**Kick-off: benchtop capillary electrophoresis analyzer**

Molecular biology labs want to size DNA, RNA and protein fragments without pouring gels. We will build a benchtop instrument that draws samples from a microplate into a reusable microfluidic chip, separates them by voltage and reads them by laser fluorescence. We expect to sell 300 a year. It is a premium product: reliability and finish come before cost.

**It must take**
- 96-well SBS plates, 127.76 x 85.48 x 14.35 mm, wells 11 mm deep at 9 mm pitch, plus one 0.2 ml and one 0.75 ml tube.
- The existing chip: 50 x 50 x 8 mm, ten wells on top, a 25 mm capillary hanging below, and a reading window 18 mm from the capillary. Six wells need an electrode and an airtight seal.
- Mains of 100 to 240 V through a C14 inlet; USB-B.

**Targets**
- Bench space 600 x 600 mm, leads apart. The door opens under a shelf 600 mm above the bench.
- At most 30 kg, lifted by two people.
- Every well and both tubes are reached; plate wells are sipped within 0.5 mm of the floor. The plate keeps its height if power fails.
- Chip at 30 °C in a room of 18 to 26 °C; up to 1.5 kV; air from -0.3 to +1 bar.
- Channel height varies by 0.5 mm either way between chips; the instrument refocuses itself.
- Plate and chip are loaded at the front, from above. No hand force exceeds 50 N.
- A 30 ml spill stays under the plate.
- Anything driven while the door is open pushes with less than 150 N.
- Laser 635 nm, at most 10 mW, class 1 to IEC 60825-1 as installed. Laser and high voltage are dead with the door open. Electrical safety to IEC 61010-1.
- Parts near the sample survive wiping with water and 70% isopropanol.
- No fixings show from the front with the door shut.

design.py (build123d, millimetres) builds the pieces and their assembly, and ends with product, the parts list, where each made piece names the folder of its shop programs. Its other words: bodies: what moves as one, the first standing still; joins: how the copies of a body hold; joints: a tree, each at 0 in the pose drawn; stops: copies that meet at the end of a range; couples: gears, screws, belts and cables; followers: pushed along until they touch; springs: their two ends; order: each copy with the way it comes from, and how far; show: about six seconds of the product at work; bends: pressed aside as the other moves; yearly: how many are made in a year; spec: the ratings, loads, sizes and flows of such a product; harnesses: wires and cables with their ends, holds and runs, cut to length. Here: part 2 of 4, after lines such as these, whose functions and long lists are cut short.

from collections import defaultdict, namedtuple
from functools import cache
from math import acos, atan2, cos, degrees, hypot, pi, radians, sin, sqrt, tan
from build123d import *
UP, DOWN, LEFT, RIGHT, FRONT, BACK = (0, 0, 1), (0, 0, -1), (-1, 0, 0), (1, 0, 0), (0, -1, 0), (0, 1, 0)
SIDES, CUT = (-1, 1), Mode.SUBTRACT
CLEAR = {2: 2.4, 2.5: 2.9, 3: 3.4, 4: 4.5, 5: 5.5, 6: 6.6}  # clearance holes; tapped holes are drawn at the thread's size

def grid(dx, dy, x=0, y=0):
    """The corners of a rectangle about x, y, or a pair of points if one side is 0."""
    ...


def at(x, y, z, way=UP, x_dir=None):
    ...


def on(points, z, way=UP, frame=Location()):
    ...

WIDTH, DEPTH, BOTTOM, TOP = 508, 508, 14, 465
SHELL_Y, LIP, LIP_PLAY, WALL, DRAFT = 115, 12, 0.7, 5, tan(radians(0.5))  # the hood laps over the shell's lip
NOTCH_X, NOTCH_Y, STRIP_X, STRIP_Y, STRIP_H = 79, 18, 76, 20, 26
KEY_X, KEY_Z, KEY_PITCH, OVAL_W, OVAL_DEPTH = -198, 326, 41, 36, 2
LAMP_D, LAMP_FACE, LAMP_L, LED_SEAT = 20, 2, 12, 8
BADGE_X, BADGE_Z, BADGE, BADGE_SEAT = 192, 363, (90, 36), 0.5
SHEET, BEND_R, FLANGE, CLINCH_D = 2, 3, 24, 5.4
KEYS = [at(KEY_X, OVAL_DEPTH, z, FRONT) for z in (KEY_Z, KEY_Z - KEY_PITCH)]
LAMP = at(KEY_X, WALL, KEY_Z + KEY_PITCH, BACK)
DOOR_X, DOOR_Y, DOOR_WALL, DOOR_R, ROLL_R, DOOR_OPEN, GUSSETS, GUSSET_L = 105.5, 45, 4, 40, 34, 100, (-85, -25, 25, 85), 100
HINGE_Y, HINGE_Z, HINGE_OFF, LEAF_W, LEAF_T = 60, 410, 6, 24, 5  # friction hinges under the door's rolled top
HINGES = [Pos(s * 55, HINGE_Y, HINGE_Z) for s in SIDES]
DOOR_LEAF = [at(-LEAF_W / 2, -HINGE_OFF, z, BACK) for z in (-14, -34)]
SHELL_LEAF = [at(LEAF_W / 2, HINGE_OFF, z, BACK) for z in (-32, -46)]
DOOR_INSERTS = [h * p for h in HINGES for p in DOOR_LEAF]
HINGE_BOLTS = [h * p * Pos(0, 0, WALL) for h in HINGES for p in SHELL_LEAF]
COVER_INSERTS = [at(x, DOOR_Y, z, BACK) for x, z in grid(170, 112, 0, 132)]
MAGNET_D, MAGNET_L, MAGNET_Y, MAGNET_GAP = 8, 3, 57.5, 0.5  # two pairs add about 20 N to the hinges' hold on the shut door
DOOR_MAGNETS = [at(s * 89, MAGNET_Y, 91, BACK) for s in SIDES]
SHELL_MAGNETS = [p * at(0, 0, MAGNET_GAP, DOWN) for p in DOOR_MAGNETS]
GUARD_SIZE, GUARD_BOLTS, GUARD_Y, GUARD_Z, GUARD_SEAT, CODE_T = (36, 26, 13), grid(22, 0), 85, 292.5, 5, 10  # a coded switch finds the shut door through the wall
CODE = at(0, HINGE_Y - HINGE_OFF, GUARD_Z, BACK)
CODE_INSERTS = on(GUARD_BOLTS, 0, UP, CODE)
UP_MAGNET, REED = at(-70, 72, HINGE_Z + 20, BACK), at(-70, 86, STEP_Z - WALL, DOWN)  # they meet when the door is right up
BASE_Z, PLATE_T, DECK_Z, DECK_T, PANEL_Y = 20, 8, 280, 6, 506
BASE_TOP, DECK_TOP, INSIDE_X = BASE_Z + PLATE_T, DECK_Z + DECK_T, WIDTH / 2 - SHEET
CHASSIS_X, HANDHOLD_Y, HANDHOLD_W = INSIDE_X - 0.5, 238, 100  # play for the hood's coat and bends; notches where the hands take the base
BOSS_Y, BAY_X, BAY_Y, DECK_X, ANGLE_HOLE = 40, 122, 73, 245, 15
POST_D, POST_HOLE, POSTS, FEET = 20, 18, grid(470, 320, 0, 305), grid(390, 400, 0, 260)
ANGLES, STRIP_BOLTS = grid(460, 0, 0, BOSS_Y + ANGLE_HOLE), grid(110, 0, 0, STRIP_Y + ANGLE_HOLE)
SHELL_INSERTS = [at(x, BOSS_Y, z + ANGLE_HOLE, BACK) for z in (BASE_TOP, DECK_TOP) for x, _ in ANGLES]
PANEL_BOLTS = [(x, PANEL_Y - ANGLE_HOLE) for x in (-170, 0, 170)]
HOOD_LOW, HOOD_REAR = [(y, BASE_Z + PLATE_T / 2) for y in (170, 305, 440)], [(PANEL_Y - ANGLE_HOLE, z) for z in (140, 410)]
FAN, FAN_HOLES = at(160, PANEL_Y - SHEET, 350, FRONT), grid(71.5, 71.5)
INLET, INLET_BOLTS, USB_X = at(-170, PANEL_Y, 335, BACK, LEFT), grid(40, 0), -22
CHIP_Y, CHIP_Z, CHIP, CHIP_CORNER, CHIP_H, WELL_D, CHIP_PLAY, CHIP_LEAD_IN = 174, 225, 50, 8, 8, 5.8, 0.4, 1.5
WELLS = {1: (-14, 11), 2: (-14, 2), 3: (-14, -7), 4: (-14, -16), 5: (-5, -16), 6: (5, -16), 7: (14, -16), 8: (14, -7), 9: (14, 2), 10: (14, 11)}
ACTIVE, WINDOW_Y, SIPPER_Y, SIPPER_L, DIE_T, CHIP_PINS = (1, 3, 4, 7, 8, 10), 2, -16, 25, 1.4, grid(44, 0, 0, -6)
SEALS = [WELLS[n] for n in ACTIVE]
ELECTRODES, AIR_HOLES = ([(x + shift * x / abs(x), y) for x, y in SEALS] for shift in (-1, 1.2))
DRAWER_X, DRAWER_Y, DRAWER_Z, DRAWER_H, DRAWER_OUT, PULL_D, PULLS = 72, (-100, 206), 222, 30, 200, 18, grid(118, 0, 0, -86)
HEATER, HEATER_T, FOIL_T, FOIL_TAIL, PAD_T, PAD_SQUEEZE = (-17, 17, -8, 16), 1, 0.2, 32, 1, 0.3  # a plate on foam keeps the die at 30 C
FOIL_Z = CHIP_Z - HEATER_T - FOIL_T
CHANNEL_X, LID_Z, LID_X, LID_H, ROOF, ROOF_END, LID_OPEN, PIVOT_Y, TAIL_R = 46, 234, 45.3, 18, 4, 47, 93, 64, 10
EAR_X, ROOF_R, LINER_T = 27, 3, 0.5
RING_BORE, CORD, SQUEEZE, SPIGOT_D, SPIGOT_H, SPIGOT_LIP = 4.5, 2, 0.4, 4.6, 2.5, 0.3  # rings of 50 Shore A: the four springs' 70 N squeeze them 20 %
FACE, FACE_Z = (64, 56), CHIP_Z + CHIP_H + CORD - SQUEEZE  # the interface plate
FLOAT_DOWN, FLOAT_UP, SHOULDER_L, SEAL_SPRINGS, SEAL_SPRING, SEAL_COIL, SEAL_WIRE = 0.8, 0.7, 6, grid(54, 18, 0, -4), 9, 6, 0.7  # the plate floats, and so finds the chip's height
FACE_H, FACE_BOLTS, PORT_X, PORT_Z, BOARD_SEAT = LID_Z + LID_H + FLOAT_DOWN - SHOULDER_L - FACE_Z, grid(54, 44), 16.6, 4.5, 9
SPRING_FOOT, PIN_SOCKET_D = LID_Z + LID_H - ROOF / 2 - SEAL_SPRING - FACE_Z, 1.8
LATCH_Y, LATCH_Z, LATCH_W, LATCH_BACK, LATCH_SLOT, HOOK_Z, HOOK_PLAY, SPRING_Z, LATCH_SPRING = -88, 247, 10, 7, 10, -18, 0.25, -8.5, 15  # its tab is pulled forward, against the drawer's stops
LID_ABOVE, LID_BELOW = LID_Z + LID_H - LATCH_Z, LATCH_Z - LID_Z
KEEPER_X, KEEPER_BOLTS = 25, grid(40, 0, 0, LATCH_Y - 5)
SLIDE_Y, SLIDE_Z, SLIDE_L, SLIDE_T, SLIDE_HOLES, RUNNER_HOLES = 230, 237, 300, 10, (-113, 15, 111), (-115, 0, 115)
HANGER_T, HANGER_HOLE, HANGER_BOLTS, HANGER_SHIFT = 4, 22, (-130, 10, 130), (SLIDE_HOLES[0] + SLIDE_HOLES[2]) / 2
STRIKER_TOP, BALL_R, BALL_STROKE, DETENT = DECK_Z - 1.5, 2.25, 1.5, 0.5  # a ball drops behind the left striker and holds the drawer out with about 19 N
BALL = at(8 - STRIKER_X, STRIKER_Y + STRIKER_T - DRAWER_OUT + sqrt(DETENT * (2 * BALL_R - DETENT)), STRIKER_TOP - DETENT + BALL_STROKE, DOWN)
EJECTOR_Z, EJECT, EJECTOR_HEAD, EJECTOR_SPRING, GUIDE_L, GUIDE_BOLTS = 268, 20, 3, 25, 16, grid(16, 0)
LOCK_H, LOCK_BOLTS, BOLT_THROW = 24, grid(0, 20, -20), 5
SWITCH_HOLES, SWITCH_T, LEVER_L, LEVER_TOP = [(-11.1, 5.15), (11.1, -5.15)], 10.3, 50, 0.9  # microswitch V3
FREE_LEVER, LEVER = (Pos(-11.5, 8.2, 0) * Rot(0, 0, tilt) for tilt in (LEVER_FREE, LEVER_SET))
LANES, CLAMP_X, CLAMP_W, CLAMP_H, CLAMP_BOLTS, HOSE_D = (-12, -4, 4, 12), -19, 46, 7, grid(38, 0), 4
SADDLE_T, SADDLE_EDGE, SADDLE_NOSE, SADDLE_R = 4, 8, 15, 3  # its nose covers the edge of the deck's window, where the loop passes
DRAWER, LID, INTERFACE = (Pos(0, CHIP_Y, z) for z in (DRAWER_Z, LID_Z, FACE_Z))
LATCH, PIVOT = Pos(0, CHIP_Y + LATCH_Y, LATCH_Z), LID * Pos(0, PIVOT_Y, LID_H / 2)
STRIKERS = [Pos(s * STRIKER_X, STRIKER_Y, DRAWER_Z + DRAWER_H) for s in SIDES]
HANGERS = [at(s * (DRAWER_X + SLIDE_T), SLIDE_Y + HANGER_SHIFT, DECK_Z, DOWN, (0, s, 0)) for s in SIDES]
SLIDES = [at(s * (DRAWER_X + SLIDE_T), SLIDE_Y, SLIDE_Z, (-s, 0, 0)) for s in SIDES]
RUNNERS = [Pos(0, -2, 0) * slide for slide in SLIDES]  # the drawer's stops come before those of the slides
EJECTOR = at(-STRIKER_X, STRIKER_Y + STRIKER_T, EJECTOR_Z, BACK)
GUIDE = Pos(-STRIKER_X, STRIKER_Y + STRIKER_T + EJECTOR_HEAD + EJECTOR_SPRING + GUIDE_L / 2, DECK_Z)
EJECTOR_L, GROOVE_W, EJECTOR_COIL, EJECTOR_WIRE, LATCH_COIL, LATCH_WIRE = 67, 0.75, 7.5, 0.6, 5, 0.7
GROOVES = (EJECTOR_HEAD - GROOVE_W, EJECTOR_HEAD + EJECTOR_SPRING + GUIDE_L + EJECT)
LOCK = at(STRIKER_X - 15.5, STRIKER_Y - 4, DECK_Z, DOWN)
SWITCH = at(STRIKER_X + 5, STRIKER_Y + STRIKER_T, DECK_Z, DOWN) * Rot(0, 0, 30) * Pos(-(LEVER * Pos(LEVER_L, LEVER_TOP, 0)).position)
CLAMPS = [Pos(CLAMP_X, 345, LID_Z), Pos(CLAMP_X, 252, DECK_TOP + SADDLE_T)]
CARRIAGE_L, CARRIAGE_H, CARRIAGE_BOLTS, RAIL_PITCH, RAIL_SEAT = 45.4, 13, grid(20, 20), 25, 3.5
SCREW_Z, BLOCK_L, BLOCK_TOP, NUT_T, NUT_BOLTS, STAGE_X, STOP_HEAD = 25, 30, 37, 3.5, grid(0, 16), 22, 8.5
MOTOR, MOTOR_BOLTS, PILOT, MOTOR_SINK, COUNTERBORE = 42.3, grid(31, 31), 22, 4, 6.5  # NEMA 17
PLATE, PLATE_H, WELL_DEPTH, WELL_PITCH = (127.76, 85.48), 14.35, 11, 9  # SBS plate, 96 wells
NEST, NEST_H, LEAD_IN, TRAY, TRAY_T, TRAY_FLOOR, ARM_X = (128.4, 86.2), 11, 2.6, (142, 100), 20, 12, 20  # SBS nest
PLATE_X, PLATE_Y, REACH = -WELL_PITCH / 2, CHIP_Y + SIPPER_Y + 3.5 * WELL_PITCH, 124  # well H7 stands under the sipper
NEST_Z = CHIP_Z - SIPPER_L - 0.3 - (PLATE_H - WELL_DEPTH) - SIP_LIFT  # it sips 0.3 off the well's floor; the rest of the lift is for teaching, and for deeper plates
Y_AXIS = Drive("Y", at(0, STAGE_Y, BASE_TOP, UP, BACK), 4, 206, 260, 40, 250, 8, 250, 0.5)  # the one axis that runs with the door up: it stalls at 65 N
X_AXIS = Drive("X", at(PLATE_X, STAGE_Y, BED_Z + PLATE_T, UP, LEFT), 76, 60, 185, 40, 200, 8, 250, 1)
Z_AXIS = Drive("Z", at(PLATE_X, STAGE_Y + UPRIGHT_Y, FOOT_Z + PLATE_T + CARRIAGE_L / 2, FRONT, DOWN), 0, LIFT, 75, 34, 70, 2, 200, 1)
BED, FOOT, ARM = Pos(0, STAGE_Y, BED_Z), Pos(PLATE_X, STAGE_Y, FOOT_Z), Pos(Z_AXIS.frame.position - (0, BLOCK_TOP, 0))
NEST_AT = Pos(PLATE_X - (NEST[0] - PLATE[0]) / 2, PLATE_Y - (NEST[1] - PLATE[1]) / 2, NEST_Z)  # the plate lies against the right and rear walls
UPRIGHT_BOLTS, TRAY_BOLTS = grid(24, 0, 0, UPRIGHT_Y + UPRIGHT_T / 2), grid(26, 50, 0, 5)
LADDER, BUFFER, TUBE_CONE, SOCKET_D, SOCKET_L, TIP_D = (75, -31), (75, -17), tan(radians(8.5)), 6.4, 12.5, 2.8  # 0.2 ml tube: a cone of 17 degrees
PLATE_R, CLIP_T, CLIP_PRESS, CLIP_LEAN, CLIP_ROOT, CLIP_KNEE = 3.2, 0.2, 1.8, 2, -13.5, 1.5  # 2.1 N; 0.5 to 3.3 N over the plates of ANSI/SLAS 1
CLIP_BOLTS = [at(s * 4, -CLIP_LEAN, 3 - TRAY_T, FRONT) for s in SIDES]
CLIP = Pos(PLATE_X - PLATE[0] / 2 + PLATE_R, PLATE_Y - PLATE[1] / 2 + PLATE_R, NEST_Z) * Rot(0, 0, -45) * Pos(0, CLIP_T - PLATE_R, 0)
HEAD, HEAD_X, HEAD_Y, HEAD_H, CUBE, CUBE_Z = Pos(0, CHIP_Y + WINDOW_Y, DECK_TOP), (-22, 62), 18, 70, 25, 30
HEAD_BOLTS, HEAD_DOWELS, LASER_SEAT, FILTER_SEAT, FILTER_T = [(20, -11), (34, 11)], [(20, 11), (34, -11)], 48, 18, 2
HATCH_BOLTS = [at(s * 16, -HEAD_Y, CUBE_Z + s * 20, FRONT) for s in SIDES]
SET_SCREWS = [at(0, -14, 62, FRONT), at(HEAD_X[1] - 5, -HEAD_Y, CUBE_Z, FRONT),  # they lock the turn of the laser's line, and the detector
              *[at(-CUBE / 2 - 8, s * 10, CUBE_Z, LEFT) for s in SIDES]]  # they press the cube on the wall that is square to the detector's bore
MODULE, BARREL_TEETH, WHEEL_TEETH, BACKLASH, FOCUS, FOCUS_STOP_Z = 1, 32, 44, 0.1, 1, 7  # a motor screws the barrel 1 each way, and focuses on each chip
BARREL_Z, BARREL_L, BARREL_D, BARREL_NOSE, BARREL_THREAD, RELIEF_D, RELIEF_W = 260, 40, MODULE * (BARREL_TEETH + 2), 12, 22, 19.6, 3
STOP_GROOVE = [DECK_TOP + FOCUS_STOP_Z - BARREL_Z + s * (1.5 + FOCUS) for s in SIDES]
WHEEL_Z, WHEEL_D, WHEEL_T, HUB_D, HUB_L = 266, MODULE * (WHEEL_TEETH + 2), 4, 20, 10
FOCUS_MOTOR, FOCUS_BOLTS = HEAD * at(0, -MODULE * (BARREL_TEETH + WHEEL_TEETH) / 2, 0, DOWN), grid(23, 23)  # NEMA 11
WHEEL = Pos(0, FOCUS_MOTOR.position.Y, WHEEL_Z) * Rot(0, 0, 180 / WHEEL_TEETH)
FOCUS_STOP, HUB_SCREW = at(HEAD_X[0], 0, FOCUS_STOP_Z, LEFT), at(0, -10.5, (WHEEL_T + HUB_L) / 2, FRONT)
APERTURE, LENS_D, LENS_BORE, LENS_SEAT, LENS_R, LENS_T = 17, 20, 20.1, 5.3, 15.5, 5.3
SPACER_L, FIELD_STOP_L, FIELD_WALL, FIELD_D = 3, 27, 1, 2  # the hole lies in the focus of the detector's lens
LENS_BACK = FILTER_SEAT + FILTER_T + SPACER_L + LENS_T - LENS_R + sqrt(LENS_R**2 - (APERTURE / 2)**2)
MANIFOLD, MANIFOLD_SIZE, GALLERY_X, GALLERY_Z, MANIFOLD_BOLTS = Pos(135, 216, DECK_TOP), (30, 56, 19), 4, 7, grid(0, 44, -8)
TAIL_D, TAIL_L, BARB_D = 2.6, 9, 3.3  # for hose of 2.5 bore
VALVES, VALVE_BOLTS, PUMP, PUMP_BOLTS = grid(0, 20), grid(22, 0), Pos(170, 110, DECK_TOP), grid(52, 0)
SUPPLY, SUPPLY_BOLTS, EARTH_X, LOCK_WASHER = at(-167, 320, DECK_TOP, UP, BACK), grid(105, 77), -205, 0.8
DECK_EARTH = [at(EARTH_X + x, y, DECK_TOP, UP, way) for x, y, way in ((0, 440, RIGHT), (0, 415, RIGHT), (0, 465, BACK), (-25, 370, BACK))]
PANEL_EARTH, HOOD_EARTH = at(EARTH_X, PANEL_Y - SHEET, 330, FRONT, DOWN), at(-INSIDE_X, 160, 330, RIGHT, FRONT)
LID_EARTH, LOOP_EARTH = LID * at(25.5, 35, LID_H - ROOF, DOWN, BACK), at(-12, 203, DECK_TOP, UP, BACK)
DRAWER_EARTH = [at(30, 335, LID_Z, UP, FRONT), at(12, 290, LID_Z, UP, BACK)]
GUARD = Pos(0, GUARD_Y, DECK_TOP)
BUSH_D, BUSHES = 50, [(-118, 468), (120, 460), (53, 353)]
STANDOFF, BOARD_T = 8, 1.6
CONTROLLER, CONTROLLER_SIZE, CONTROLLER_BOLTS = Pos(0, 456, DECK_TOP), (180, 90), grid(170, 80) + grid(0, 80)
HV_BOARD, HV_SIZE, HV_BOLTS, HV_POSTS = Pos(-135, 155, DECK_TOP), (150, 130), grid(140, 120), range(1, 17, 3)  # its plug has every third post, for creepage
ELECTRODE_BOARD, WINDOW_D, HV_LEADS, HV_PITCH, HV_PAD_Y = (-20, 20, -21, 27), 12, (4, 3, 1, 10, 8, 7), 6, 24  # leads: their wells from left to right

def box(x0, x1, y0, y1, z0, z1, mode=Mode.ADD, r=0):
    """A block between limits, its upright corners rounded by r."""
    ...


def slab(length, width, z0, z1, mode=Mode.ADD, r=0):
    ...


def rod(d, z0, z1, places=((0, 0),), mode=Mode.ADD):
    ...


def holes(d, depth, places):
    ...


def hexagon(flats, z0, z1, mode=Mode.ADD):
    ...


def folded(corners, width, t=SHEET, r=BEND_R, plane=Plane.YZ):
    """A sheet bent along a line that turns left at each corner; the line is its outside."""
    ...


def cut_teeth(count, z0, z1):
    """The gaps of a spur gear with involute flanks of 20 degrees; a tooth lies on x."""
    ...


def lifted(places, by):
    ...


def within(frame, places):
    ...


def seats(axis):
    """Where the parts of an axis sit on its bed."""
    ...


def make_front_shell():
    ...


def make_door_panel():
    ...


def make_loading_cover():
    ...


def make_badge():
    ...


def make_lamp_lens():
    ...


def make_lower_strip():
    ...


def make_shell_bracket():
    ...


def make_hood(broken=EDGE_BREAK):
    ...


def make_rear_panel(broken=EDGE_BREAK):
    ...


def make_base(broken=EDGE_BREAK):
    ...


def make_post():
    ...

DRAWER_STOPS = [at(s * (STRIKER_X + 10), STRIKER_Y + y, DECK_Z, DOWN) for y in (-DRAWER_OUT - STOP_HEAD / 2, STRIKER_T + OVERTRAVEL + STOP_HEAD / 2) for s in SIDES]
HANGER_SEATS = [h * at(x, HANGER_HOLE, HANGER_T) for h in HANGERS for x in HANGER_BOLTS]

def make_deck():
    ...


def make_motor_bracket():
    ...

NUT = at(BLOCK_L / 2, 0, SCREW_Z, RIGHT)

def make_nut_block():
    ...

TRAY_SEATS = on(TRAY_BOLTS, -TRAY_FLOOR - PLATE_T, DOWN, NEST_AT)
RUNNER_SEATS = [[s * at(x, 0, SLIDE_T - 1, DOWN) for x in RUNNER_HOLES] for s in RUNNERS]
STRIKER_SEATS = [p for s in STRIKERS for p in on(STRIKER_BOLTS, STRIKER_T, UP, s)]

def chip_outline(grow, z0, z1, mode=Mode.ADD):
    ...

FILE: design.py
def make_lid_liner():
    """Insulates the roof from the electrode board."""
    with BuildPart() as liner:
        box(-FACE[0] / 2, FACE[0] / 2, -FACE[1] / 2, HV_PAD_Y + 6, 0, LINER_T, r=5)
        for d, points in ((WINDOW_D, [(0, WINDOW_Y)]), (5, FACE_BOLTS), (SEAL_COIL + 1, SEAL_SPRINGS)):
            holes(d, LINER_T, on(points, LINER_T))
    return liner.part


def make_latch():
    with BuildPart() as latch:
        with BuildSketch(Plane.YZ) as side:
            Polygon((-5, 22), (-5, -6), (3.5, -13), (3.5, HOOK_Z - HOOK_PLAY), (-1, HOOK_Z - HOOK_PLAY), (-1, HOOK_Z - 1), (2, HOOK_Z - 6.5), (LATCH_BACK, HOOK_Z - 6.5),
                    (LATCH_BACK, LID_ABOVE), (LATCH_SLOT + 4, LID_ABOVE), (LATCH_SLOT + 4, LID_ABOVE + 3), (0, LID_ABOVE + 3), (0, 22), align=None)  # tab, hook, and a heel that lands on the lid
            fillet([v for v in side.vertices() if v.X in (-5, 0, 3.5, LATCH_BACK)], 2.2)
        extrude(amount=LATCH_W / 2, both=True)
        holes(3.05, LATCH_W, [at(LATCH_W / 2, 0, 0, RIGHT)])
        holes(6, 1, [at(0, LATCH_BACK, SPRING_Z, BACK)])  # seat of the spring
    return latch.part


def make_keeper():
    with BuildPart() as keeper:
        box(-KEEPER_X, KEEPER_X, DRAWER_Y[0] + 1, LATCH_Y + 1, 0, SHEET, r=2)
        holes(CLEAR[3], SHEET, on(KEEPER_BOLTS, SHEET))
    return keeper.part


PORTS = [at(s * PORT_X, FACE[1] / 2, PORT_Z, BACK) for s in SIDES]  # suction at well 1; pressure at wells 7, 8 and 10


def make_interface_plate():
    with BuildPart() as plate:
        slab(*FACE, 0, FACE_H, r=5)
        box(-21.5, 21.5, -23, 40, BOARD_SEAT, FACE_H, CUT, 4.5)
        box(-17, 17, HV_PAD_Y - 5, 40, BOARD_SEAT - 1, FACE_H, CUT, 4.5)  # room for the solder joints
        rod(SPIGOT_D, -SPIGOT_H, 0, SEALS)
        with BuildSketch(Plane.XY.offset(-SPIGOT_H)), Locations(*SEALS):  # the O-rings snap over these lips
            SlotOverall(SPIGOT_D + 2 * SPIGOT_LIP, SPIGOT_D)
        extrude(amount=SPIGOT_H - CORD)
        holes(SEAL_COIL + 0.3, FACE_H - SPRING_FOOT, on(SEAL_SPRINGS, FACE_H))
        holes(WINDOW_D, FACE_H, on([(0, WINDOW_Y)], FACE_H))
        holes(3, 9, on(FACE_BOLTS, FACE_H))
        for d, depth in ((0.95, BOARD_SEAT + SPIGOT_H), (1.2, BOARD_SEAT - 1), (PIN_SOCKET_D + 0.3, 2.5)):  # a short tight land seals on the electrode
            holes(d, depth, on(ELECTRODES, BOARD_SEAT))
        holes(1, SPIGOT_H + PORT_Z, on(AIR_HOLES, -SPIGOT_H, DOWN))
        for port, well in zip(PORTS, (1, 7)):
            holes(4, FACE[1] / 2 - WELLS[well][1] + 1, [port])
        holes(5, 13, PORTS)
        holes(2, FACE[0] / 2 - 14.5, [at(-FACE[0] / 2, WELLS[n][1], PORT_Z, LEFT) for n in (3, 4)])  # vents
    return plate.part


def make_hanger():
    with BuildPart() as hanger:
        folded([(0, DECK_Z - DRAWER_Z), (0, 0), (HANGER_HOLE + 10, 0)], SLIDE_L, HANGER_T, HANGER_T)
        holes(5, HANGER_T, on([(x, HANGER_HOLE) for x in HANGER_BOLTS], HANGER_T))
        holes(4, HANGER_T, [at(x, 0, DECK_Z - SLIDE_Z, FRONT) for x in {s * (x - HANGER_SHIFT) for x in SLIDE_HOLES for s in SIDES}])  # for either hand
    return hanger.part


def make_ejector():
    with BuildPart() as pin:
        rod(5, 0, EJECTOR_L)
        for z in GROOVES:  # DIN 6799: one clip takes the spring, the other ends the stroke
            rod(5, z, z + GROOVE_W, mode=CUT)
            rod(4, z, z + GROOVE_W)
    return pin.part


def make_ejector_guide():
    with BuildPart() as guide:
        slab(26, GUIDE_L, -19, 0, r=2)
        holes(4, 19, on(GUIDE_BOLTS, 0))
        holes(5.1, GUIDE_L, [at(0, GUIDE_L / 2, EJECTOR_Z - DECK_Z, BACK)])
    return guide.part


def make_cable_clamp():
    with BuildPart() as clamp:
        slab(CLAMP_W, 10, 0, CLAMP_H, r=2)
        for x in LANES:
            box(x - 2.1, x + 2.1, -5, 5, 0, HOSE_D - 0.2, CUT)
        holes(CLEAR[3], CLAMP_H, on(CLAMP_BOLTS, CLAMP_H))
    return clamp.part


def make_cable_saddle():
    with BuildPart() as saddle:
        box(-CLAMP_W / 2, CLAMP_W / 2, -5, SADDLE_NOSE, 0, SADDLE_T)
        box(-CLAMP_W / 2, CLAMP_W / 2, SADDLE_EDGE + 0.5, SADDLE_NOSE, -DECK_T - 2, 0)
        fillet(saddle.edges().filter_by(Axis.X).group_by(Axis.Y)[-1], SADDLE_R)
        holes(CLEAR[3], SADDLE_T, on(CLAMP_BOLTS, SADDLE_T))
    return saddle.part


def spring(outer, wire, length):
    with BuildPart() as coil:
        rod(outer, 0, length)
        rod(outer - 2 * wire, 0, length, mode=CUT)
    return coil.part


def make_latch_spring():
    return spring(LATCH_COIL, LATCH_WIRE, LATCH_SPRING)


def make_seal_spring():
    return spring(SEAL_COIL, SEAL_WIRE, SEAL_SPRING)


def make_ejector_spring():
    return spring(EJECTOR_COIL, EJECTOR_WIRE, EJECTOR_SPRING)


# Optics, air and boards

def make_optical_block():
    top, side = [at(0, 0, HEAD_H)], [at(HEAD_X[1], 0, CUBE_Z, RIGHT)]
    with BuildPart() as block:
        box(*HEAD_X, -HEAD_Y, HEAD_Y, 0, HEAD_H)
        with Locations(at(-0.05, 0, CUBE_Z + 0.05, FRONT)):
            slab(CUBE + 0.1, CUBE + 0.1, -CUBE / 2, HEAD_Y, CUT)
            rod(9, -CUBE / 2, HEAD_Y, grid(CUBE - 4, CUBE - 4), CUT)  # the cube's edges lie free
        holes(BARREL_THREAD, CUBE_Z, [at(0, 0, 0, DOWN)])
        holes(8, HEAD_H - CUBE_Z, top)
        holes(12.1, HEAD_H - LASER_SEAT, top)
        holes(APERTURE, HEAD_X[1], side)
        holes(LENS_BORE, HEAD_X[1] - FILTER_SEAT, side)
        holes(4, 9, on(HEAD_BOLTS, 0, DOWN))
        holes(4.05, 9, on(HEAD_DOWELS, 0, DOWN))
        holes(3, 8, HATCH_BOLTS)
        rod(3, -10, 5, SET_SCREWS, CUT)
        holes(3, -HEAD_X[0], [FOCUS_STOP])
    return block.part


def make_optics_cover():
    with BuildPart() as cover:
        slab(42, 50, 0, SHEET, r=3)
        holes(CLEAR[3], SHEET, on([(p.position.X, p.position.Z - CUBE_Z) for p in HATCH_BOLTS], SHEET))
    return cover.part


def make_lens_barrel():
    with BuildPart() as barrel:
        rod(BARREL_D, 0, BARREL_NOSE)
        cut_teeth(BARREL_TEETH, 0, BARREL_NOSE)
        rod(RELIEF_D, 0, BARREL_L)
        rod(BARREL_THREAD, BARREL_NOSE + RELIEF_W, STOP_GROOVE[0])  # M22 x 1, on both sides of the groove for the stop screw
        rod(BARREL_THREAD, STOP_GROOVE[1], BARREL_L)
        rod(APERTURE, 0, BARREL_L, mode=CUT)
        rod(LENS_BORE, 0, LENS_SEAT, mode=CUT)
    return barrel.part


def make_focus_wheel():
    with BuildPart() as wheel:
        rod(WHEEL_D, 0, WHEEL_T)
        cut_teeth(WHEEL_TEETH, 0, WHEEL_T)
        rod(HUB_D, 0, HUB_L)
        rod(5.05, 0, HUB_L, mode=CUT)
        holes(3, HUB_D / 2, [HUB_SCREW])
    return wheel.part


def make_lens_spacer():
    return turned((LENS_D, 0, SPACER_L), bore=APERTURE)


def make_field_stop():
    with BuildPart() as stop:
        rod(LENS_D, 0, FIELD_STOP_L)
        rod(APERTURE, 0, FIELD_STOP_L - FIELD_WALL, mode=CUT)
        rod(FIELD_D, 0, FIELD_STOP_L, mode=CUT)
    return stop.part


OUTLETS = [at(-MANIFOLD_SIZE[0] / 2, y, GALLERY_Z, LEFT) for _, y in VALVES]
GALLERY = [at(GALLERY_X, s * MANIFOLD_SIZE[1] / 2, GALLERY_Z, (0, s, 0)) for s in SIDES]  # from the pump; to the sensor


def make_manifold():
    length, width, height = MANIFOLD_SIZE
    with BuildPart() as manifold:
        slab(length, width, 0, height, r=2)
        holes(3.5, width, GALLERY[:1])
        holes(3.5, length / 2 - GALLERY_X + 2, OUTLETS)
        holes(5, 8, GALLERY + OUTLETS)
        for _, y in VALVES:
            holes(1.5, height - GALLERY_Z, on(grid(2 * GALLERY_X, 0, 0, y), height))
            holes(2, 6, on(VALVE_BOLTS, height, UP, Pos(0, y, 0)))
        holes(CLEAR[4], height, on(MANIFOLD_BOLTS, height))
    return manifold.part


def board(size, bolts):
    with BuildPart() as bare:
        slab(*size, 0, BOARD_T)
        holes(3.2, BOARD_T, on(bolts, BOARD_T))
    return bare.part


def make_controller_board():
    return board(CONTROLLER_SIZE, CONTROLLER_BOLTS)


def make_high_voltage_board():
    return board(HV_SIZE, HV_BOLTS)


def make_electrode_board():
    with BuildPart() as bare:
        box(*ELECTRODE_BOARD, 0, BOARD_T)
        holes(WINDOW_D, BOARD_T, on([(0, WINDOW_Y)], BOARD_T))
        holes(PIN_SOCKET_D + 0.1, BOARD_T, on(ELECTRODES, BOARD_T))
    return bare.part


# Bought parts

def cap_screw(d, length):
    with BuildPart() as screw:
        rod({2: 3.8, 2.5: 4.5, 3: 5.5, 4: 7, 5: STOP_HEAD, 6: 10}[d], 0, d)
        rod(d, -length, 0)
        hexagon(0.8 * d, d / 2, d, CUT)
    return screw.part


def button_screw(d, length):
    with BuildPart() as screw:
        rod(1.9 * d, 0, 0.55 * d)
        chamfer(screw.edges().sort_by(Axis.Z)[-1], 0.4 * d)
        rod(d, -length, 0)
        hexagon(0.65 * d, 0.2 * d, d, CUT)
    return screw.part


def make_sunk_screw():
    with BuildPart() as screw:
        Cone(1.5, 3.35, 1.85, align=(Align.CENTER, Align.CENTER, Align.MAX))
        rod(3, -10, 0)
        hexagon(2, -1.1, 0, CUT)
    return screw.part


def turned(*steps, bore=0, flats=None):
    """A round part from steps (d, z0, z1), with a hexagon (across flats, z0, z1) and a bore if given."""
    with BuildPart() as part:
        for step in steps:
            rod(*step)
        if flats:
            hexagon(*flats)
        if bore:
            rod(bore, -100, 100, mode=CUT)
    return part.part


def blocks(*limits, d=0, through=()):
    """A unit made of blocks (x0, x1, y0, y1, z0, z1), with upright holes."""
    with BuildPart() as unit:
        for block in limits:
            box(*block)
        if d:
            rod(d, -100, 100, through, CUT)
    return unit.part


def make_rail(axis):  # miniature profile rail 12
    bolts = within(seats(axis)["rail"][0], seats(axis)["rail bolts"])
    with BuildPart() as rail:
        slab(axis.rail, 12, 0, 8)
        rod(1.6, -axis.rail, axis.rail, [at(0, s * 6, 5, RIGHT) for s in SIDES], CUT)
        rod(3.5, 0, 8, bolts, CUT)
        rod(6, RAIL_SEAT, 8, bolts, CUT)
    return rail.part


def make_carriage():
    with BuildPart() as carriage:
        slab(32.4, 27, 3, CARRIAGE_H)
        slab(CARRIAGE_L, 26, 3, CARRIAGE_H - 0.5)
        slab(CARRIAGE_L, 12.2, 0, 8.1, CUT)
        rod(1.5, -16, 16, [at(0, s * 6, 5, RIGHT) for s in SIDES])  # the rows of balls
        holes(3, 3.5, on(CARRIAGE_BOLTS, CARRIAGE_H))
    return carriage.part


def make_motor(axis):
    with BuildPart() as motor:
        slab(MOTOR, MOTOR, -axis.motor, 0)
        chamfer(motor.edges().filter_by(Axis.Z), 4.5)
        rod(PILOT, 0, 2)
        rod(8.1, -20, 2, mode=CUT)
        holes(3, 4.5, on(MOTOR_BOLTS, 0))
        box(MOTOR / 2 - 6, MOTOR, -8, 8, 3 - axis.motor, 8 - axis.motor, CUT)  # JST PH socket
    return motor.part


def make_focus_motor():
    with BuildPart() as motor:
        slab(28, 28, -32, 0)
        chamfer(motor.edges().filter_by(Axis.Z), 2.5)
        rod(PILOT, 0, 2)
        rod(5.1, -20, 2, mode=CUT)
        holes(2.5, 2.5, on(FOCUS_BOLTS, 0))
    return motor.part


def make_lead_nut():
    with BuildPart() as nut:
        add(turned((22, 0, NUT_T), (10.2, -10, 5), bore=8))
        holes(3.5, NUT_T, on(NUT_BOLTS + [p[::-1] for p in NUT_BOLTS], NUT_T))
    return nut.part


def make_slide(inner):
    with BuildPart() as rail:
        if inner:
            slab(SLIDE_L - 3, 19.8, 3.2, SLIDE_T)
            slab(SLIDE_L, 16.8, 0, SLIDE_T - 1, CUT)
            rod(3.6, -SLIDE_L, SLIDE_L, [at(0, s * 11.2, 5.8, RIGHT) for s in SIDES], CUT)
        else:
            slab(SLIDE_L, 27, 0, SLIDE_T - 0.8)
            slab(SLIDE_L, 25, 1, SLIDE_T, CUT)
            rod(3.5, -145, -55, [at(0, s * 11.2, 5.8, RIGHT) for s in SIDES])  # the rows of balls
        holes(4.3, SLIDE_T, on([(x, 0) for x in (RUNNER_HOLES if inner else SLIDE_HOLES)], SLIDE_T))
    return rail.part


def make_hinge_leaf(side):
    """One half of a friction hinge: -1 goes on the door and carries the shaft, 1 on the shell."""
    x, y = sorted((side * 0.1, side * LEAF_W)), sorted((side * HINGE_OFF, side * (HINGE_OFF - LEAF_T)))
    with BuildPart() as leaf:
        box(*x, *y, -53 if side > 0 else -42, 0)
        rod(11.5, *x, [at(0, 0, 0, RIGHT)])
        if side > 0:
            rod(6.05, 0, LEAF_W, [at(0, 0, 0, RIGHT)], CUT)
            holes(4, LEAF_T, SHELL_LEAF)
        else:
            rod(6, -1, LEAF_W, [at(0, 0, 0, RIGHT)])
            rod(CLEAR[4], 0, LEAF_T, DOOR_LEAF, CUT)
    return leaf.part


def make_button_body():
    with BuildPart() as body:
        add(turned((25, 0, 2.2), (22, -16, 0), (20, -30, 0)))
        chamfer(body.edges().sort_by(Axis.Z)[-1], 1.2)
        rod(17.2, -3.4, 3, mode=CUT)
        for x in (-5.5, 5.5):
            box(x - 0.25, x + 0.25, -1.4, 1.4, -37, -30)
    return body.part


PLUNGER = at(6.3, 10.85, SWITCH_T / 2, BACK)


def make_switch():
    with BuildPart() as case:
        slab(27.8, 15.9, 0, SWITCH_T, r=1)
        holes(3.1, SWITCH_T, on(SWITCH_HOLES, SWITCH_T))
        for tab in ((-9.25, -8.75, -16, 0), (0, 22, -1.75, -1.25), (0, 22, 4.25, 4.75)):  # common, normally open, normally closed
            box(*tab, 2.75, 7.55)
        rod(3, 0, 2.4, [LEVER, LEVER * Pos(0, 0, SWITCH_T - 2.4)])
        rod(1.6, 1, SWITCH_T - 1, [LEVER], CUT)
        holes(4, 8.9, [PLUNGER])
    return case.part


def make_switch_lever():
    with BuildPart() as lever:
        rod(1.4, 1.1, SWITCH_T - 1.1, [FREE_LEVER])
        with Locations(FREE_LEVER * Pos(LEVER_L / 2, LEVER_TOP - 0.25, SWITCH_T / 2)):
            Box(LEVER_L, 0.5, 4.4)
        rod(3, -4, 0, [PLUNGER])
    return lever.part


def make_guard(height):
    """The coded switch, or its magnet."""
    with BuildPart() as case:
        slab(*GUARD_SIZE[:2], 0, height, r=2)
        holes(CLEAR[4], height, on(GUARD_BOLTS, height))
        holes(8.2, height - GUARD_SEAT, on(GUARD_BOLTS, height))
    return case.part


def make_plunger_ball():
    with BuildPart() as ball:
        with Locations((0, 0, BALL_STROKE - BALL_R)):
            Sphere(BALL_R)
    return ball.part


def make_lock():
    with BuildPart() as lock:
        add(blocks((-39, 0, -14, 14, 0, LOCK_H), d=CLEAR[3], through=LOCK_BOLTS))
        box(-10 - BOLT_THROW, 0, -4.1, 4.1, 7.9, 16.1, CUT)
    return lock.part


def make_lock_bolt():
    with BuildPart() as bolt:
        box(-10, BOLT_THROW, -4, 4, 8, 16)
        chamfer(bolt.edges().filter_by(Axis.Z).group_by(Axis.X)[-1].sort_by(Axis.Y)[-1], BOLT_THROW)  # the striker pushes it aside
    return bolt.part


def make_lens(radius, middle):
    with BuildPart() as lens:
        rod(LENS_D, 0, middle)
        with Locations((0, 0, middle - radius)):
            Sphere(radius, rotation=(0, 90, 0), mode=Mode.INTERSECT)
    return lens.part


def make_valve():
    with BuildPart() as valve:
        add(blocks((-14, 14, -5, 5, 0, 6), (-8, 8, -5, 5, 6, 32), d=CLEAR[2], through=VALVE_BOLTS))
        holes(1.5, 4, on(grid(2 * GALLERY_X, 0), 0, DOWN))
    return valve.part


PUMP_BARBS = [at(s * 10, 12, 22, BACK) for s in SIDES]


def tails(places):
    rod(TAIL_D, 0, TAIL_L - 3, places)
    with Locations(*lifted(places, TAIL_L - 1.5)):
        Cone(BARB_D / 2, 1.2, 3)


def make_hose_barb(thread):
    with BuildPart() as fitting:
        add(turned((5, -thread, 0), flats=(7, 0, 3)))
        tails([Location()])
        rod(1.6, -thread, TAIL_L, mode=CUT)
    return fitting.part


def make_pump():
    with BuildPart() as pump:
        add(blocks((-32, 32, -12, 12, 0, SHEET), (-20, 20, -12, 12, 0, 42), d=CLEAR[4], through=PUMP_BOLTS))
        rod(28, 0, 50, [at(0, 0, 22, FRONT)])
        tails(PUMP_BARBS)
        rod(1.6, -5, TAIL_L, PUMP_BARBS, CUT)
    return pump.part


def make_supply():
    with BuildPart() as supply:
        add(blocks((-64.5, 47.5, -48.5, 48.5, 0, 30), (0, 64.5, -48.5, 48.5, 0, 4), (0, 62.5, -46, 22, 0, 17),
                   *[(0, 62.5, 9.5 * k - 46, 9.5 * k - 44.5, 0, 25) for k in range(8)], (0, 62.5, -46, 22, 25, 26)))  # covered terminals
        holes(3, 3, on(SUPPLY_BOLTS, 0, DOWN))
    return supply.part


def make_inlet():
    with BuildPart() as inlet:
        slab(31, 51.5, 0, 3, r=2)
        slab(27.1, 47.1, -24, 0, r=2.3)
        slab(50, 10, 0, 3, r=4.9)
        with Locations(*on(INLET_BOLTS, 3)):
            CounterSinkHole(CLEAR[3] / 2, 3.35, counter_sink_angle=90)
        box(-12.3, 12.3, -21.8, -5.2, -13.5, 3, CUT, 3)
        box(-12, 12, -3.7, 4.3, 2, 3, CUT)  # fuse drawer
        box(-9.6, 9.6, 7.5, 20.5, -6, 3, CUT)
        for x, y in ((-7, -15.5), (7, -15.5), (0, -11.5)):
            box(x - 1, x + 1, y - 2, y + 2, -14, 1.5)
        for x, y in ((-4, 17.5), (4, 17.5), (0, -11.5)):  # tabs: switched live and neutral, earth
            box(x - 0.4, x + 0.4, y - 2.4, y + 2.4, -32, -24)
    return inlet.part


def make_fan_frame():
    with BuildPart() as frame:
        slab(80, 80, 0, 25, r=4)
        rod(76.4, 0, 25, mode=CUT)
        add(blocks((-39, 39, -2, 2, 0, 3), (-2, 2, -39, 39, 0, 3)))
        add(turned((35, 0, 3), (3, 0, 15)))
        holes(4, 25, on(FAN_HOLES, 25))
    return frame.part


def make_fan_rotor():
    with BuildPart() as rotor:
        rod(35, 3.4, 24.5)
        with PolarLocations(26, 7), Locations(Location((0, 0, 14), (50, 0, 0))):
            Box(21, 20, 1.2)
        rod(3.1, 0, 15.1, mode=CUT)
    return rotor.part


def make_foot():
    with BuildPart() as foot:
        Cone(12.5, 10.5, BASE_Z, align=(Align.CENTER, Align.CENTER, Align.MIN))
        rod(6, -PLATE_T, 0)
    return foot.part


def make_standoff():
    with BuildPart() as standoff:
        add(turned((3, -5, 0), flats=(5.5, 0, STANDOFF)))
        rod(3, 2, STANDOFF, mode=CUT)
    return standoff.part


def make_chip_carrier():
    with BuildPart() as carrier:
        chip_outline(0, 0, 4)
        rod(7.8, 0, CHIP_H, WELLS.values())
        box(-18.5, 18.5, -21, 16, 0, DIE_T, CUT)
        holes(WELL_D, CHIP_H, on(WELLS.values(), CHIP_H))
        holes(18, CHIP_H, on([(0, WINDOW_Y)], CHIP_H))
        holes(3.2, CHIP_H, on(CHIP_PINS, CHIP_H))
        holes(1, CHIP_H, on([(s * CHIP / 2, y) for s in SIDES for y in range(-8, 9, 2)], CHIP_H))  # grip
    return carrier.part


def make_microplate():
    with BuildPart() as plate:
        slab(*PLATE, 0, 2.41, r=PLATE_R)
        slab(123.5, 81.3, 0, PLATE_H, r=2)
        slab(120, 78, 0, 2, CUT)
        holes(6.4, WELL_DEPTH, on([((i - 5.5) * WELL_PITCH, (j - 3.5) * WELL_PITCH) for i in range(12) for j in range(8)], PLATE_H))
    return plate.part


def make_ladder_tube():
    with BuildPart() as tube:
        with BuildSketch(Plane.XZ):
            tip = 3 - 11 * TUBE_CONE
            Polygon((0, -11), (tip, -11), (3, 0), (3, 9), (3.5, 9), (3.5, 10), (2.7, 10), (2.7, 0), (tip - 0.3, -10.6), (0, -10.6), align=None)
        revolve(axis=Axis.Z)
    return tube.part


# Assembly: each step places its copies and says which body they move with

PLACES, BODIES = defaultdict(list), defaultdict(list)


def put(piece, body, places, way=None, travel=40):
    """Copies come along their own z unless a way is given."""
    places = places if isinstance(places, list) else [places]
    names = [f"{piece}-{len(PLACES[piece]) + k + 1}" for k in range(len(places))]
    PLACES[piece] += places
    BODIES[body] += names
    return {"put": names, "from": way or tuple(Plane(places[0]).z_dir), "travel": travel}


def unit(*steps):
    return steps[0] | {"put": [name for step in steps for name in step["put"]]}


def group(name, way, travel, *steps):
    return [{"group": name, "steps": list(steps)}, {"put": ["@" + name], "from": way, "travel": travel}]


def bracket_steps(axis, bed):
    seat = seats(axis)
    return [put("Motor bracket", bed, seat["motor"], UP), put("Cap screw M4x16", bed, [p * at(0, 0, -PLATE_T, DOWN) for p in seat["bracket bolts"]])]


def drive(axis, bed, load, bolt=35):
    """The steps that build an axis on its bed, and bolt its load to the carriage."""
    n, seat, frame = axis.name, seats(axis), axis.frame
    motor, slide, away = seat["motor"][0], f"{n} slide", tuple(-Plane(frame).x_dir)
    return [put(f"{n} rail", bed, seat["rail"]), put("Cap screw M3x8", bed, lifted(seat["rail bolts"], RAIL_SEAT)),
            unit(put(f"{n} motor", bed, motor, tuple(Plane(frame).x_dir), axis.screw + 10), put(f"{n} lead screw", f"{n} screw", motor)),
            put("Cap screw M3x8", bed, on(MOTOR_BOLTS, PLATE_T - MOTOR_SINK, UP, motor)),
            put("Home sensor", bed, seat["sensor"]), put("Cap screw M3x12", bed, lifted(seat["sensor"], 7.4)),
            put(f"{n} carriage", slide, frame, away, axis.rail),
            *group(f"{n} nut", away, axis.screw, put("Nut block", slide, frame), put(f"{n} nut", slide, frame * NUT), put("Cap screw M3x8", slide, on(NUT_BOLTS, NUT_T, UP, frame * NUT))),
            put("Stop screw", bed, seat["stop"]), *load, put(f"Cap screw M3x{bolt}", slide, on(CARRIAGE_BOLTS, CARRIAGE_H - 3 + bolt, UP, frame))]


def mount(piece, frame, bolts):
    return [put("Standoff", "frame", on(bolts, 0, UP, frame)), put(piece, "frame", frame * Pos(0, 0, STANDOFF)),
            put("Button screw M3x6", "frame", on(bolts, STANDOFF + BOARD_T, UP, frame))]


def earth_studs(places, body="frame"):
    return [put("Lock washer", body, places), put("Earth screw", body, lifted(places, LOCK_WASHER))]


def side_seats(s, x, points, facing=1):
    return [at(s * x, y, z, (s * facing, 0, 0)) for y, z in points]


ORDER = [put("Base", "frame", Pos(0, 0, BASE_Z)), put("Foot", "frame", on(FEET, BASE_Z, DOWN)),
         put("Lower strip", "frame", Pos(0, STRIP_Y, BASE_TOP)), put("Button screw M4x8", "frame", on(STRIP_BOLTS, BASE_TOP + SHEET)), *bracket_steps(Y_AXIS, "frame")]
Z_STAGE = group("Z stage", UP, 60, put("Z foot", "X slide", FOOT), put("Z upright", "X slide", Z_AXIS.frame, UP), put("Cap screw M4x16", "X slide", on(UPRIGHT_BOLTS, 0, DOWN, FOOT)),
                *drive(Z_AXIS, "X slide", [put("Tray block", "Z slide", ARM, FRONT)]),
                put("Plate tray", "Z slide", NEST_AT), put("Cap screw M3x16", "Z slide", TRAY_SEATS),
                put("Corner clip", "Z slide", CLIP, (-1, -1, 0)), put("Cap screw M2x5", "Z slide", [CLIP * p for p in lifted(CLIP_BOLTS, CLIP_T)]))
X_STAGE = group("X stage", UP, 60, put("X bed", "Y slide", BED), *bracket_steps(X_AXIS, "Y slide"))
ORDER += drive(Y_AXIS, "frame", X_STAGE, 30) + drive(X_AXIS, "Y slide", Z_STAGE)
ORDER += [put("Post", "frame", on(POSTS, BASE_TOP)), put("Cap screw M6x20", "frame", on(POSTS, BASE_Z, DOWN)),
          put("Microplate", "plate", Pos(PLATE_X, PLATE_Y, NEST_Z)), put("Ladder tube", "ladder tube", on([LADDER], NEST_H - (SOCKET_D / 2 - 3) / TUBE_CONE, UP, NEST_AT)),
          put("Buffer tube", "buffer tube", on([BUFFER], NEST_H, UP, NEST_AT))]
LID_STEPS = group(
    "lid", UP, 40, put("Lid", "lid", LID), put("Lid liner", "lid", LID * Pos(0, 0, LID_H - ROOF - LINER_T), DOWN), *earth_studs([LID_EARTH], "lid"),
    put("Seal spring", "lid", on(SEAL_SPRINGS, SPRING_FOOT, UP, INTERFACE), DOWN),
    *group("interface", DOWN, 30, put("Interface plate", "interface", INTERFACE), put("Electrode", "interface", on(ELECTRODES, 0, UP, INTERFACE)),
           *group("sockets", UP, 20, put("Electrode board", "interface", INTERFACE * Pos(0, 0, BOARD_SEAT)), put("Pin socket", "interface", on(ELECTRODES, BOARD_SEAT + BOARD_T, UP, INTERFACE))),
           put("O-ring", "interface", on(SEALS, -CORD / 2, DOWN, INTERFACE)), put("Lid barb", "interface", [INTERFACE * p for p in PORTS])),
    put("Shoulder screw", "interface", on(FACE_BOLTS, FACE_H, UP, INTERFACE)),
    put("Latch spring", "lid", LATCH * at(0, LATCH_BACK - 1, SPRING_Z, BACK), FRONT), put("Latch", "latch", LATCH, FRONT), put("Latch pin", "lid", LATCH * at(-15, 0, 0, RIGHT)))
DRAWER_STEPS = group(
    "drawer", FRONT, 320, put("Drawer", "drawer", DRAWER), put("Chip pin", "drawer", on(CHIP_PINS, 0, UP, DRAWER)), *earth_studs(DRAWER_EARTH, "drawer"),
    *[put(piece, "drawer", Pos(0, CHIP_Y, FOIL_Z + z)) for piece, z in (("Heater pad", -PAD_T), ("Heater foil", 0), ("Heater plate", FOIL_T))],
    unit(put("Chip carrier", "chip", Pos(0, CHIP_Y, CHIP_Z)), put("Chip die", "chip", Pos(0, CHIP_Y, CHIP_Z)), put("Chip sipper", "chip", Pos(0, CHIP_Y + SIPPER_Y, CHIP_Z))),
    *LID_STEPS, put("Wave washer", "drawer", [PIVOT * at(s * (LID_X + 0.05), 0, 0, (s, 0, 0)) for s in SIDES], UP),
    *[put("Hinge pin", "drawer", PIVOT * at(s * (DRAWER_X - 40.5), 0, 0, (s, 0, 0)), travel=50) for s in SIDES],
    put("Keeper", "drawer", Pos(0, CHIP_Y, LATCH_Z + HOOK_Z), FRONT), put("Button screw M3x6", "drawer", on(KEEPER_BOLTS, LATCH_Z + HOOK_Z + SHEET - DRAWER_Z, UP, DRAWER)),
    *[step for s, slide, bolts in zip(SIDES, RUNNERS, RUNNER_SEATS) for step in (put("Slide runner", "drawer", slide, (s, 0, 0)), put("Slide screw", "drawer", bolts))],
    put("Striker", "drawer", STRIKERS), put("Button screw M4x8", "drawer", STRIKER_SEATS),
    put("Cable clamp", "drawer", CLAMPS[0]), put("Cap screw M3x12", "drawer", on(CLAMP_BOLTS, CLAMP_H, UP, CLAMPS[0])))

OPTICS_STEPS = group(
    "optical head", UP, 50, put("Optical block", "frame", HEAD), put("Beamsplitter", "frame", HEAD * Pos(0, 0, CUBE_Z), FRONT),
    put("Laser filter", "frame", HEAD * Pos(0, 0, LASER_SEAT)), put("Laser", "frame", HEAD * Pos(0, 0, LASER_SEAT + FILTER_T)),
    *[put(piece, "frame", HEAD * at(x, 0, CUBE_Z, way), RIGHT, 50) for piece, x, way in (
        ("Emission filter", FILTER_SEAT, RIGHT), ("Lens spacer", FILTER_SEAT + FILTER_T, RIGHT), ("Detector lens", LENS_BACK, LEFT),
        ("Field stop", LENS_BACK, RIGHT), ("Detector", LENS_BACK + FIELD_STOP_L, RIGHT))],
    *[put("Set screw", "frame", HEAD * p) for p in SET_SCREWS],
    put("Optics cover", "frame", HEAD * at(0, -HEAD_Y, CUBE_Z, FRONT)), put("Cap screw M3x8", "frame", [HEAD * p for p in lifted(HATCH_BOLTS, SHEET)]),
    *group("objective", DOWN, 30, put("Lens barrel", "focus", Pos(0, CHIP_Y + WINDOW_Y, BARREL_Z)),
           put("Objective lens", "focus", Pos(0, CHIP_Y + WINDOW_Y, CHIP_Z + DIE_T / 2 + 37.2), DOWN)),
    put("Focus stop", "frame", HEAD * FOCUS_STOP))
ORDER += group(
    "deck", UP, 120, put("Deck", "frame", Pos(0, 0, DECK_Z)), put("Dowel", "frame", on(HEAD_DOWELS, -5, UP, HEAD)), *OPTICS_STEPS,
    put("Cap screw M4x12", "frame", on(HEAD_BOLTS, -DECK_T, DOWN, HEAD)),
    unit(put("Focus motor", "frame", FOCUS_MOTOR, UP), put("Focus shaft", "focus drive", FOCUS_MOTOR)), put("Cap screw M2.5x8", "frame", on(FOCUS_BOLTS, DECK_T, UP, FOCUS_MOTOR)),
    put("Focus wheel", "focus drive", WHEEL, DOWN), put("Hub screw", "focus drive", WHEEL * HUB_SCREW, travel=10),
    put("Power supply", "frame", SUPPLY), put("Cap screw M3x8", "frame", on(SUPPLY_BOLTS, -DECK_T, DOWN, SUPPLY)),  # its maker lets screws enter 2 deep at most
    put("Hanger", "frame", HANGERS), put("Button screw M4x10", "frame", HANGER_SEATS), put("Cable bush", "frame", on(BUSHES, DECK_TOP)),
    *[step for slide in SLIDES for step in (put("Slide rail", "frame", slide), put("Slide screw", "frame", on([(x, 0) for x in SLIDE_HOLES], 1, UP, slide)))],
    *group("ejector", DOWN, 30, put("Ejector guide", "frame", GUIDE), put("Ejector spring", "frame", EJECTOR * Pos(0, 0, EJECTOR_HEAD), FRONT),
           put("Ejector", "ejector", EJECTOR, FRONT, 80), put("E-clip", "ejector", [EJECTOR * Pos(0, 0, z + 0.03) for z in GROOVES], DOWN)),
    put("Cap screw M4x16", "frame", on(GUIDE_BOLTS, DECK_T, UP, GUIDE)), put("Door switch", "frame", GUARD), put("Button screw M4x10", "frame", on(GUARD_BOLTS, GUARD_SEAT, UP, GUARD)),
    unit(put("Interlock switch", "frame", SWITCH), put("Switch lever", "drawer switch", SWITCH * LEVER * FREE_LEVER.inverse())), put("Cap screw M3x16", "frame", on(SWITCH_HOLES, SWITCH_T, UP, SWITCH)),
    unit(put("Drawer lock", "frame", LOCK), put("Lock bolt", "bolt", LOCK)), put("Cap screw M3x30", "frame", on(LOCK_BOLTS, LOCK_H, UP, LOCK)), put("Stop screw", "frame", DRAWER_STOPS[2:]),
    DRAWER_STEPS[0], DRAWER_STEPS[1] | {"aside": {"Lock bolt-1": (-BOLT_THROW, 0, 0)}}, put("Stop screw", "frame", DRAWER_STOPS[:2], travel=10),
    unit(put("Ball plunger", "frame", BALL, UP), put("Plunger ball", "detent", BALL)), put("Plunger nut", "frame", Pos(BALL.position.X, BALL.position.Y, DECK_TOP)),
    put("Cable saddle", "frame", CLAMPS[1] * Pos(0, 0, -SADDLE_T)), put("Cable clamp", "frame", CLAMPS[1]), put("Cap screw M3x16", "frame", on(CLAMP_BOLTS, CLAMP_H, UP, CLAMPS[1])),
    *group("valve block", UP, 30, put("Manifold", "frame", MANIFOLD), put("Hose barb", "frame", [MANIFOLD * p for p in OUTLETS]), put("Hose barb", "frame", MANIFOLD * GALLERY[0]),
           put("Pressure sensor", "frame", MANIFOLD * GALLERY[1]), put("Valve", "frame", on(VALVES, MANIFOLD_SIZE[2], UP, MANIFOLD)),
           put("Cap screw M2x10", "frame", [p for valve in PLACES["Valve"] for p in on(VALVE_BOLTS, 6, UP, valve)])),
    put("Cap screw M4x25", "frame", on(MANIFOLD_BOLTS, MANIFOLD_SIZE[2], UP, MANIFOLD)),
    put("Pump", "frame", PUMP), put("Button screw M4x8", "frame", on(PUMP_BOLTS, SHEET, UP, PUMP)), put("Air filter", "frame", PUMP * PUMP_BARBS[1] * Pos(0, 0, 2)),
    *mount("Controller board", CONTROLLER, CONTROLLER_BOLTS), *mount("High voltage board", HV_BOARD, HV_BOLTS),
    *earth_studs([*DECK_EARTH, LOOP_EARTH]))
ORDER += [put("Cap screw M6x20", "frame", on(POSTS, DECK_TOP)), put("Shell bracket", "frame", [Pos(p.position - (0, 0, ANGLE_HOLE)) for p in SHELL_INSERTS]),
          put("Button screw M4x8", "frame", on(ANGLES, BASE_TOP + SHEET) + on(ANGLES, DECK_TOP + SHEET))]
DOOR_STEPS = group(
    "door", FRONT, 90, put("Door panel", "door", Location()), put("Insert", "door", DOOR_INSERTS + CODE_INSERTS), put("Magnet", "door", lifted([*DOOR_MAGNETS, UP_MAGNET], -MAGNET_L)),
    put("Coded magnet", "door", CODE), put("Button screw M4x10", "door", lifted(CODE_INSERTS, GUARD_SEAT)),
    *group("cover", FRONT, 30, put("Loading cover", "door", Location()), put("Insert", "door", COVER_INSERTS)), put("Button screw M4x8", "door", lifted(COVER_INSERTS, DOOR_WALL)),
    *[unit(put("Hinge door leaf", "door", hinge, BACK), put("Hinge shell leaf", "frame", hinge)) for hinge in HINGES], put("Button screw M4x10", "door", lifted(DOOR_INSERTS, LEAF_T)))
ORDER += group(
    "front", FRONT, 160, put("Front shell", "frame", Location()), put("Insert", "frame", SHELL_INSERTS), put("Magnet", "frame", lifted(SHELL_MAGNETS, -MAGNET_L)),
    put("Badge", "frame", at(BADGE_X, BADGE_SEAT, BADGE_Z, FRONT)),
    *[unit(put("Button body", "frame", key, travel=50), put("Button", body, key)) for key, body in zip(KEYS, ("chip button", "plate button"))],
    put("Button nut", "frame", lifted(KEYS, OVAL_DEPTH - WALL - 3), BACK), put("Lamp lens", "frame", LAMP * Pos(0, 0, -LAMP_FACE)),
    put("Status LED", "frame", LAMP * at(0, 0, LAMP_L - LAMP_FACE + 1, DOWN), BACK), put("Reed switch", "frame", REED),
    *DOOR_STEPS, put("Large washer", "frame", HINGE_BOLTS), put("Button screw M4x10", "frame", lifted(HINGE_BOLTS, 1)))
ORDER += [put("Button screw M4x6", "frame", lifted(SHELL_INSERTS[k::2], SHEET)) | {"path": [(0, 30, 0), (-s * 30, 0, 0), (0, 0, 90)]} for k, s in enumerate(SIDES)]
ORDER += group(
    "rear", BACK, 60, put("Rear panel", "frame", Location()), *[put("Clinch nut", "frame", side_seats(s, CHASSIS_X - SHEET, HOOD_REAR, -1)) for s in SIDES],
    unit(put("Mains inlet", "frame", INLET), put("Mains rocker", "rocker", INLET * Location((0, 14, 2), (0, -9, 0)))),
    put("Inlet screw", "frame", on(INLET_BOLTS, 3, UP, INLET)), put("Inlet nut", "frame", on(INLET_BOLTS, -SHEET, DOWN, INLET)),
    unit(put("Fan", "frame", FAN), put("Fan rotor", "fan", FAN)), put("Fan screw", "frame", on(FAN_HOLES, -SHEET, DOWN, FAN)),
    put("Clinch nut", "frame", PANEL_EARTH * at(0, 0, -SHEET, DOWN)), *earth_studs([PANEL_EARTH]))
ORDER += [put("Button screw M4x8", "frame", on(PANEL_BOLTS, BASE_TOP + SHEET)) | {"path": [(0, 0, 30), (0, -60, 0)]},
          *group("hood", UP, TOP, put("Hood", "frame", Location()), put("Earth stud", "frame", HOOD_EARTH * Pos(0, 0, -SHEET), LEFT),
                 put("Lock washer", "frame", HOOD_EARTH), put("Earth nut", "frame", HOOD_EARTH * Pos(0, 0, LOCK_WASHER))),
          *[put("Button screw M4x8", "frame", side_seats(s, WIDTH / 2, HOOD_LOW + HOOD_REAR)) for s in SIDES]]


def copies(name, piece):
    return [place * piece for place in PLACES[name]]


if __name__ == "__main__":
    assembly = Compound(children=[
        *copies("Front shell", make_front_shell()),  # Front shell
        *copies("Door panel", make_door_panel()),  # Door panel
        *copies("Loading cover", make_loading_cover()),  # Loading cover
        *copies("Badge", make_badge()),  # Badge
        *copies("Lamp lens", make_lamp_lens()),  # Lamp lens
        *copies("Lower strip", make_lower_strip()),  # Lower strip
        *copies("Shell bracket", make_shell_bracket()),  # Shell bracket
        *copies("Hood", make_hood()),  # Hood
        *copies("Rear panel", make_rear_panel()),  # Rear panel
        *copies("Base", make_base()),  # Base
        *copies("Post", make_post()),  # Post
        *copies("Deck", make_deck()),  # Deck
        *copies("Motor bracket", make_motor_bracket()),  # Motor bracket
        *copies("Nut block", make_nut_block()),  # Nut block
